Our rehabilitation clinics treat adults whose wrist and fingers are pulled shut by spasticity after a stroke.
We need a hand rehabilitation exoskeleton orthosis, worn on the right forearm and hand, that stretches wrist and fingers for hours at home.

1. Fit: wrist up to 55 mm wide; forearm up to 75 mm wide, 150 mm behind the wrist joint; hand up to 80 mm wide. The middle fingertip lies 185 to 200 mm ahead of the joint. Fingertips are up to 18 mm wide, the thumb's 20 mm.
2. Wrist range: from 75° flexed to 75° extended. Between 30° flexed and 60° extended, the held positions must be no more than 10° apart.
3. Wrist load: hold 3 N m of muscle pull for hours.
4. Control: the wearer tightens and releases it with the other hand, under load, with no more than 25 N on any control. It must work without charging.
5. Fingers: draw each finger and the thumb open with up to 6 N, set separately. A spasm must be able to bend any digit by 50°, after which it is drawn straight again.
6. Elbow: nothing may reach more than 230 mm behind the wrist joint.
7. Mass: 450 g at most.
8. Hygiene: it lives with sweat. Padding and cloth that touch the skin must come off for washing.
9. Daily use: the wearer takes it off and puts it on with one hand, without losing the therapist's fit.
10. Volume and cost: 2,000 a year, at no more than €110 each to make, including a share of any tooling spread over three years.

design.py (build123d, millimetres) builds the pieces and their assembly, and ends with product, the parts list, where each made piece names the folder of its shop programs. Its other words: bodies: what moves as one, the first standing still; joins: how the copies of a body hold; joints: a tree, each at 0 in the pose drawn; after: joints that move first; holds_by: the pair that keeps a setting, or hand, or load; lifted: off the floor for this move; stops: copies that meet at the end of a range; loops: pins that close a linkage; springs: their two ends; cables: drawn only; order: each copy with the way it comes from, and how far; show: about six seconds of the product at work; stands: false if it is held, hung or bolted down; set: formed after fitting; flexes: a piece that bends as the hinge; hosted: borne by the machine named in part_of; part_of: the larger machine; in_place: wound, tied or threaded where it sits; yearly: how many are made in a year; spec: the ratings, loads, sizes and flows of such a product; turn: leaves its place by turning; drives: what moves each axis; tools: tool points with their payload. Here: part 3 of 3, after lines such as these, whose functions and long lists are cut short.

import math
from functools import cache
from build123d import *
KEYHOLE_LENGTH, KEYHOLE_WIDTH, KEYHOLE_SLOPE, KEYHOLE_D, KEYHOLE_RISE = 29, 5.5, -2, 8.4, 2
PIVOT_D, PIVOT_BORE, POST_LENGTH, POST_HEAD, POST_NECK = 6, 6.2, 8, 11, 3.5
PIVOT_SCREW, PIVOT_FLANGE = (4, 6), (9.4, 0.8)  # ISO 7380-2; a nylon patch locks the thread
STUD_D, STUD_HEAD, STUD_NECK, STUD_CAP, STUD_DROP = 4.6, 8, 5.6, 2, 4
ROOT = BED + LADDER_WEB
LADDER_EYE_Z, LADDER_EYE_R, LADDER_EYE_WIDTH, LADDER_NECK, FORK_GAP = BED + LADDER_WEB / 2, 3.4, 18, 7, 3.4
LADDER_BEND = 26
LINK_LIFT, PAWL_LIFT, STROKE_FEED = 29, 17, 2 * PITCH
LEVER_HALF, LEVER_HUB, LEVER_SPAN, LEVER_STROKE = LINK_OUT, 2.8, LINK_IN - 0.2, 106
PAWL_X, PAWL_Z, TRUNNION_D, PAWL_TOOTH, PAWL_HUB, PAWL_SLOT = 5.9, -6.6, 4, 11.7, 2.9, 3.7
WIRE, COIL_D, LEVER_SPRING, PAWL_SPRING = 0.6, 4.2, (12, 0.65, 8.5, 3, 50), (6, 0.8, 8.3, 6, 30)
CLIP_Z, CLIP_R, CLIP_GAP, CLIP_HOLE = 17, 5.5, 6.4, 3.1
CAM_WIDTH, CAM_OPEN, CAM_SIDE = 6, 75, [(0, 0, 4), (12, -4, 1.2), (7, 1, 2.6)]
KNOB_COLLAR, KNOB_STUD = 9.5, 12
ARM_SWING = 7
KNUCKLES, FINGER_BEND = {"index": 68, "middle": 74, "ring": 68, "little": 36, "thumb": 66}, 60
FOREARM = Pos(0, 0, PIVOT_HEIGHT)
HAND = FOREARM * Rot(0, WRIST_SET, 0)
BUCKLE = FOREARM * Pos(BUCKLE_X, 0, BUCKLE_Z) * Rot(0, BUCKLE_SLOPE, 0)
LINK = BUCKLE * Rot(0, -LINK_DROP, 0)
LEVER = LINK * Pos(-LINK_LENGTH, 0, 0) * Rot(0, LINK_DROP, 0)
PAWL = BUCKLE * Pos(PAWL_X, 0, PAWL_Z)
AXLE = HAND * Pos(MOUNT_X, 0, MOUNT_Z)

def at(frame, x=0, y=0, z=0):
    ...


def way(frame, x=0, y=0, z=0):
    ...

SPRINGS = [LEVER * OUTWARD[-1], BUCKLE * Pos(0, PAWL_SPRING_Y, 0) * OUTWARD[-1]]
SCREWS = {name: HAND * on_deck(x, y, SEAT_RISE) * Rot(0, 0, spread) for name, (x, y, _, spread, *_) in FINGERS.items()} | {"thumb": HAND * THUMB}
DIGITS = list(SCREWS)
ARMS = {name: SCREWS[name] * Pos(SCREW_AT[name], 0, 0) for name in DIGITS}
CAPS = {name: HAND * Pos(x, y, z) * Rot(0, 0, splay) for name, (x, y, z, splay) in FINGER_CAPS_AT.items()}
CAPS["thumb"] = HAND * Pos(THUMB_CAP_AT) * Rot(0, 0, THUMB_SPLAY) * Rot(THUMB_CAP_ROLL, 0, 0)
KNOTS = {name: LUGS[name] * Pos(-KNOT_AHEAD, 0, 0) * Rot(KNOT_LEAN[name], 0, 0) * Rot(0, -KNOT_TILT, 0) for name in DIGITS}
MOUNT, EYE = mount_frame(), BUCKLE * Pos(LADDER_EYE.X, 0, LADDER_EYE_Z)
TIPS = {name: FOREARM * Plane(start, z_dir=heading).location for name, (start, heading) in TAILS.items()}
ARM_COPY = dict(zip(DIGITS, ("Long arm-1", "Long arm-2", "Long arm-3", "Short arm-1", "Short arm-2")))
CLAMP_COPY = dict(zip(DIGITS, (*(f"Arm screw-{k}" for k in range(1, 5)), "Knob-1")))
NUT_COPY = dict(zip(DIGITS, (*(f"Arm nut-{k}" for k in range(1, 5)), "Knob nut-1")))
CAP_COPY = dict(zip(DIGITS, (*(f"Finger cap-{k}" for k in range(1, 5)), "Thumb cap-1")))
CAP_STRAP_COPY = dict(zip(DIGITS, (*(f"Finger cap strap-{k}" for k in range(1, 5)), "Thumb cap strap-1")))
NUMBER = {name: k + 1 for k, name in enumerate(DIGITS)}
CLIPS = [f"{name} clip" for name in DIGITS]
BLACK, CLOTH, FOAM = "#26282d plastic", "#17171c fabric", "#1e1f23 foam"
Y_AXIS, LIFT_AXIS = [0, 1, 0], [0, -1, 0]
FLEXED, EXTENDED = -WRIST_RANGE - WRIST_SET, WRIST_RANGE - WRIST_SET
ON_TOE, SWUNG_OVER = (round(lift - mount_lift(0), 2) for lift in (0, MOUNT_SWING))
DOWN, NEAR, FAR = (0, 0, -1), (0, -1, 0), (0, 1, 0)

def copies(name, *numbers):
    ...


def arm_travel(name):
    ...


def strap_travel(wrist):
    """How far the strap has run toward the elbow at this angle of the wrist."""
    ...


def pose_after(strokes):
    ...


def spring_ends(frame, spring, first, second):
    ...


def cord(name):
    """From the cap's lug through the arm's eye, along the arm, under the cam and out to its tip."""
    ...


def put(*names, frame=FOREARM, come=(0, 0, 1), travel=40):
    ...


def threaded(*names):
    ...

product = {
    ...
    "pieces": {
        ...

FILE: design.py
        "Guide pin": {"bought": "slotted spring pin ISO 8752 2 x 20", "material": "stainless spring steel 301", "finish": "blackened steel", "grams": 0.3},
        "Binding post": {"bought": "square-neck binding post M4, barrel 6 x 8", "material": "stainless steel 303", "finish": "stainless steel", "grams": 2,
                         "threads": [{"male": False, "d": 4, "pitch": 0.7, "from": [0, 0, POST_LENGTH], "to": [0, 0, 0.5]}]},
        "Pivot screw": {"bought": "flanged button screw ISO 7380-2 M4 x 6", "material": "stainless steel 304", "finish": "stainless steel", "grams": 1.3,
                        "threads": [{"male": True, "d": 4, "pitch": 0.7, "from": [0, 0, 0], "to": [0, 0, -PIVOT_SCREW[1]]}]},
        "Mount screw": {"bought": "ISO7380 M3x20", "finish": "stainless steel"}, "Mount nut": {"bought": "ISO10511 M3", "finish": "stainless steel"},
        "Arm screw": {"bought": "ISO7380 M4x12", "finish": "stainless steel"}, "Arm nut": {"bought": "ISO10511 M4", "finish": "stainless steel"},
        "Knob nut": {"bought": "ISO4032 M4", "finish": "stainless steel"},
        "Knob": {"bought": "fluted knob 15 with stud M4 x 12", "material": "PA6", "finish": BLACK, "grams": 3.5,
                 "threads": [{"male": True, "d": 4, "pitch": 0.7, "from": [0, 0, 0], "to": [0, 0, -KNOB_STUD]}]},
        "Clip rivet": {"bought": "oval-head semi-tubular rivet 3 x 14", "material": "stainless steel 304", "finish": "stainless steel", "grams": 0.9, "set": True},
        # The knot is the cord's own end, and no piece apart from it
        "Cord knot": {"bought": "shock cord 3 mm, knotted end", "material": "rubber", "finish": "#1b1b20 rubber", "grams": 0.4},
        "Cord crimp": {"bought": "cord crimp 3 x 7", "material": "brass C260", "finish": "chrome", "grams": 0.25},
        "Cord tip": {"bought": "bell cord end for 3 mm cord", "material": "PP", "finish": BLACK, "grams": 0.35},
    },
    "bodies": {
        "forearm": ["Forearm shell-1"],
        "hand": ["Hand plate-1", "Hand pad-1", "Finger pad-1", "Thumb pad-1", "Hand strap-1", "Hand hook tab-1", "Hook strip-1", "Knob-1", "Knob nut-1",
                 *copies("Mount bush", 1, 2), *copies("Mount screw", 1, 2), *copies("Mount nut", 1, 2), *copies("Hook patch", 4, 5, 6),
                 *copies("Arm screw", 1, 2, 3, 4), *copies("Arm nut", 1, 2, 3, 4)],
        "mount": ["Strap mount-1"],
        "strap eye": ["Eye rivet-1"],
        "strap": ["Toothed strap-1"],
        "pawl": ["Pawl-1"],
        "link": ["Buckle link-1", "Buckle link-2", "Link pin-1", "Buckle hood-1", "Lever rivet-1"],
        "lever": ["Buckle lever-1"],
        **{f"{name} arm": [ARM_COPY[name], f"Clip rivet-{NUMBER[name]}"] for name in DIGITS},
        **{f"{name} clip": [f"Clip cam-{NUMBER[name]}"] for name in DIGITS},
        **{f"{name} cap": [CAP_COPY[name], CAP_STRAP_COPY[name], f"Cord knot-{NUMBER[name]}", f"Cord crimp-{NUMBER[name]}"] for name in DIGITS},
    },
    "joins": [
        *[[f"Hook patch-{k}", base, "glue"] for k, base in enumerate(3 * ["Forearm shell-1"] + 3 * ["Hand plate-1"], 1)], ["Hook strip-1", "Hand plate-1", "glue"],
        # Liner and pads peel off at the hooks; only the loop tape is glued to them
        *[[f"Hook patch-{k}", pad, "glue"] for k, pad in enumerate(3 * ["Liner-1"] + ["Hand pad-1", "Finger pad-1", "Thumb pad-1"], 1)],
        ["Liner binding-1", "Liner-1", "sew"],
        *[[loop, "Forearm shell-1", "snap"] for loop in copies("Strap loop", 1, 2, 3, 4)],
        *[[f"{end} {first}", f"{end} {second}", "sew"] for end in ("Front", "Rear")
          for first, second in (("strap-1", "pad-1"), ("pad cover-1", "pad-1"), ("cover hook-1", "pad cover-1"),
                                ("hook tab-1", "strap-1"), ("hook tab-2", "strap-1"))],
        ["Hand hook tab-1", "Hand strap-1", "sew"],
        *[[name, "Buckle saddle-1", "press"] for name in copies("Buckle nut", 1, 2)],
        *[["Link pin-1", link, "press"] for link in copies("Buckle link", 1, 2)], ["Guide pin-1", "Buckle channel-1", "press"],
        # These straps aren't knotted: each is wrapped round and closed on itself by hook and loop
        ["Hand strap-1", "Hand plate-1", "tie"], *[[CAP_STRAP_COPY[name], CAP_COPY[name], "tie"] for name in DIGITS],
        *[[f"Cord crimp-{k}", f"Cord knot-{k}", "crimp"] for k in NUMBER.values()],
    ],
    "joints": [
        # It is worn, and never on a floor. The pawl holds against flexion only, through the strap, and clicks over it in extension
        # Toward full extension the strap's pull swings the mount up, which keeps the strap's eye clear of the shell
        {"name": "wrist", "type": "hinge", "on": "forearm", "moves": "hand", "at": at(FOREARM), "axis": Y_AXIS, "lifted": True,
         "range": [FLEXED, EXTENDED], "after": {"pawl": PAWL_LIFT}, "holds_by": ["Pawl-1", "Toothed strap-1"]},
        {"name": "strap", "type": "slide", "on": "forearm", "moves": "strap", "at": at(BUCKLE, 0, 0, ROOT), "axis": way(BUCKLE, 1),
         "range": [min(map(strap_travel, range(FLEXED, 0))), strap_travel(EXTENDED)], "after": {"pawl": PAWL_LIFT}, "holds_by": ["Pawl-1", "Toothed strap-1"]},
        {"name": "strap bend", "type": "hinge", "on": "strap", "moves": "strap eye", "at": at(BUCKLE, LADDER_BEND, 0, LADDER_EYE_Z), "axis": LIFT_AXIS,
         "range": [-5, 45], "flexes": "Toothed strap-1"},
        {"name": "mount", "type": "hinge", "on": "hand", "moves": "mount", "at": at(AXLE), "axis": LIFT_AXIS,
         "range": [ON_TOE, SWUNG_OVER]},
        {"name": "pawl", "type": "hinge", "on": "forearm", "moves": "pawl", "at": at(PAWL), "axis": LIFT_AXIS, "range": [0, PAWL_LIFT]},
        {"name": "link", "type": "hinge", "on": "forearm", "moves": "link", "at": at(BUCKLE), "axis": Y_AXIS, "range": [0, LINK_LIFT], "after": {"lever": 30}},
        {"name": "lever", "type": "hinge", "on": "link", "moves": "lever", "at": at(LEVER), "axis": LIFT_AXIS, "range": [0, LEVER_STROKE]},
        # Slide and swing are those of a fitting; with its screw in another window of the slot an arm reaches further
        *[{"name": f"{name} arm", "type": "turn-slide", "on": "hand", "moves": f"{name} arm", "at": at(SCREWS[name]), "axis": way(SCREWS[name], 1),
           "about": way(SCREWS[name], 0, 0, 1), "range": {"slide": arm_travel(name), "turn": [-ARM_SWING, ARM_SWING]},
           "holds_by": [CLAMP_COPY[name], ARM_COPY[name]]} for name in DIGITS],
        *[{"name": f"{name} clip", "type": "hinge", "on": f"{name} arm", "moves": f"{name} clip", "at": at(ARMS[name], 0, 0, CLIP_Z), "axis": way(ARMS[name], 0, -1),
           "range": [0, CAM_OPEN], "holds_by": "load"} for name in DIGITS],
        # No pin joins cap and plate: each cap rides on the wearer's digit, whose joints are taken as one hinge, and its cord pulls it back
        *[{"name": name, "type": "hinge", "on": "hand", "moves": f"{name} cap", "at": at(CAPS[name], KNUCKLES[name]), "axis": way(CAPS[name], 0, -1),
           "range": [0, FINGER_BEND], "hosted": True, "holds_by": "load"} for name in DIGITS],
    ],
    "loops": [{"between": ["mount", "strap eye"], "at": at(EYE), "axis": Y_AXIS}],
    "stops": [{"joint": "wrist", "at": FLEXED, "between": ["Hand plate-1", "Forearm shell-1"]},
              {"joint": "strap", "at": strap_travel(EXTENDED), "between": ["Toothed strap-1", "Buckle saddle-1"]},
              *[{"joint": "mount", "at": end, "between": ["Strap mount-1", "Mount bush-2"]} for end in (ON_TOE, SWUNG_OVER)],
              {"joint": "lever", "at": 0, "between": ["Buckle lever-1", "Buckle channel-1"]},
              {"joint": "lever", "at": LEVER_STROKE, "between": ["Buckle lever-1", "Buckle link-1"]},
              {"joint": "link", "at": 0, "between": ["Link pin-1", "Buckle channel-1"]},
              {"joint": "link", "at": LINK_LIFT, "between": ["Link pin-1", "Pawl-1"]},
              {"joint": "pawl", "at": PAWL_LIFT, "between": ["Pawl-1", "Pawl rivet-1"]}],
    "springs": [{"copy": "Torsion spring-1", **spring_ends(SPRINGS[0], LEVER_SPRING, "link", "lever")},
                {"copy": "Pawl spring-1", **spring_ends(SPRINGS[1], PAWL_SPRING, "link", "pawl")}],
    # No supply, motor, sensor or board: the only runs are five 3 mm shock cords, each set between 2 and 6 N.
    # They are the fingers' return springs, and are threaded through eye and clip when their caps are fitted
    "cables": [cord(name) for name in DIGITS],
    "order": [
        put("Forearm shell-1"),

        {"group": "buckle", "steps": [  # the springs wait on slave pins, which the rivets push out
            put("Buckle saddle-1"), put(*copies("Buckle nut", 1, 2)),
            {"group": "pawl", "steps": [put("Pawl-1"), put("Pawl spring-1", come=FAR)]}, {"put": ["@pawl"], "path": [[-TRUNNION_D, 0, 0], [0, 0, 30]]},
            put("Buckle channel-1", come=DOWN), put("Guide pin-1", come=FAR),
            {"group": "links", "steps": [put("Buckle link-1"), put("Link pin-1", come=FAR), put("Buckle link-2", come=FAR)]},
            put("@links", frame=LINK, come=(-1, 0, 0)), put("Pawl rivet-1", come=FAR),
            {"put": ["Torsion spring-1"], "path": [[-2.5, 0, 0], [0, 0, 30]]}, put("Buckle lever-1", frame=LEVER),
            put("Buckle hood-1", frame=LINK, come=(-1, 0, 0)), put("Lever rivet-1", come=FAR)]},
        {"group": "strap", "steps": [put("Toothed strap-1"), put("Strap mount-1", frame=BUCKLE, come=(-1, 0, 0)), put("Eye rivet-1", come=NEAR)]},
        put("@buckle"), put("@strap", frame=BUCKLE, come=(-1, 0, 0), travel=160), put(*copies("Buckle screw", 1, 2), come=DOWN),
        put("Hand plate-1", frame=HAND, come=(-1, 0, 0), travel=60),
        *[step for k, side in ((1, NEAR), (2, FAR)) for step in (put(f"Binding post-{k}", come=[-v for v in side], travel=15), put(f"Pivot screw-{k}", come=side))],
        *[step for k in (1, 2) for step in (*({"put": [f"Mount {part}-{k}"], "path": [[0, 22, 0], [30, 0, 0]]} for part in ("bush", "screw")),
                                            put(f"Mount nut-{k}", come=NEAR, travel=12))],
        put("Hook strip-1", frame=HAND), {"put": ["Hand strap-1"], "in_place": "wound"}, threaded("Hand hook tab-1"),
        *[step for name, k in NUMBER.items() for step in (
            {"group": f"{name} arm", "steps": [put(ARM_COPY[name]), put(f"Clip cam-{k}", frame=ARMS[name]), put(f"Clip rivet-{k}", frame=ARMS[name], come=NEAR)]},
            put(NUT_COPY[name], frame=SCREWS[name], come=DOWN, travel=12), put(f"@{name} arm", frame=ARMS[name]), put(CLAMP_COPY[name], frame=ARMS[name]))],
        put(*copies("Hook patch", 4, 5), frame=HAND, come=DOWN, travel=15), put("Hook patch-6", frame=SCREWS["thumb"], come=DOWN, travel=15),
        put("Hand pad-1", frame=HAND, come=DOWN, travel=15), put("Finger pad-1", frame=HAND, come=DOWN, travel=15),
        put("Thumb pad-1", frame=SCREWS["thumb"], come=DOWN, travel=15),
        *[{"put": [f"Strap loop-{k}"], "path": [[0, -2.8 * (-1) ** k, STUD_DROP + KEYHOLE_RISE], [0, 30 * (-1) ** k, 0]]} for k in range(1, 5)],
        {"group": "liner", "steps": [put("Liner-1"), {"put": ["Liner binding-1"], "in_place": "wound"}]},
        put(*copies("Hook patch", 1, 2, 3), come=DOWN, travel=60), put("@liner", come=DOWN, travel=70),
        # Tabs, pads and covers are sewn on flat, before the straps are threaded and closed
        threaded("Front strap-1", "Rear strap-1"), threaded(*copies("Front hook tab", 1, 2), *copies("Rear hook tab", 1, 2)),
        put("Front pad-1", "Rear pad-1", travel=10), put("Front cover hook-1", "Rear cover hook-1", come=DOWN, travel=20),
        put("Front pad cover-1", "Rear pad cover-1", come=DOWN, travel=20),
        *[step for name, k in NUMBER.items() for step in (
            put(CAP_COPY[name], frame=CAPS[name], come=(-1, 0, 0)), threaded(CAP_STRAP_COPY[name]), {"put": [f"Cord knot-{k}"], "in_place": "tied"},
            put(f"Cord crimp-{k}", frame=KNOTS[name], travel=8), put(f"Cord tip-{k}", frame=TIPS[name], travel=5))],
    ],
    "show": [
        {"move": {"pawl": PAWL_LIFT} | dict.fromkeys(CLIPS, CAM_OPEN), "seconds": 0.3},
        {"move": pose_after(-5) | dict.fromkeys(DIGITS, 38), "seconds": 0.9},
        {"move": {"pawl": 0} | dict.fromkeys(DIGITS, 0), "seconds": 0.6},
        {"move": dict.fromkeys(CLIPS, 0), "seconds": 0.2},
        *[step for strokes in range(-4, 4) for step in (
            {"move": {"lever": LEVER_STROKE} | pose_after(strokes), "seconds": 0.34}, {"move": {"lever": 0}, "seconds": 0.2})],
        {"move": {"pawl": PAWL_LIFT}, "seconds": 0.15}, {"move": pose_after(0), "seconds": 0.4}, {"move": {"pawl": 0}, "seconds": 0.15},
    ],
}
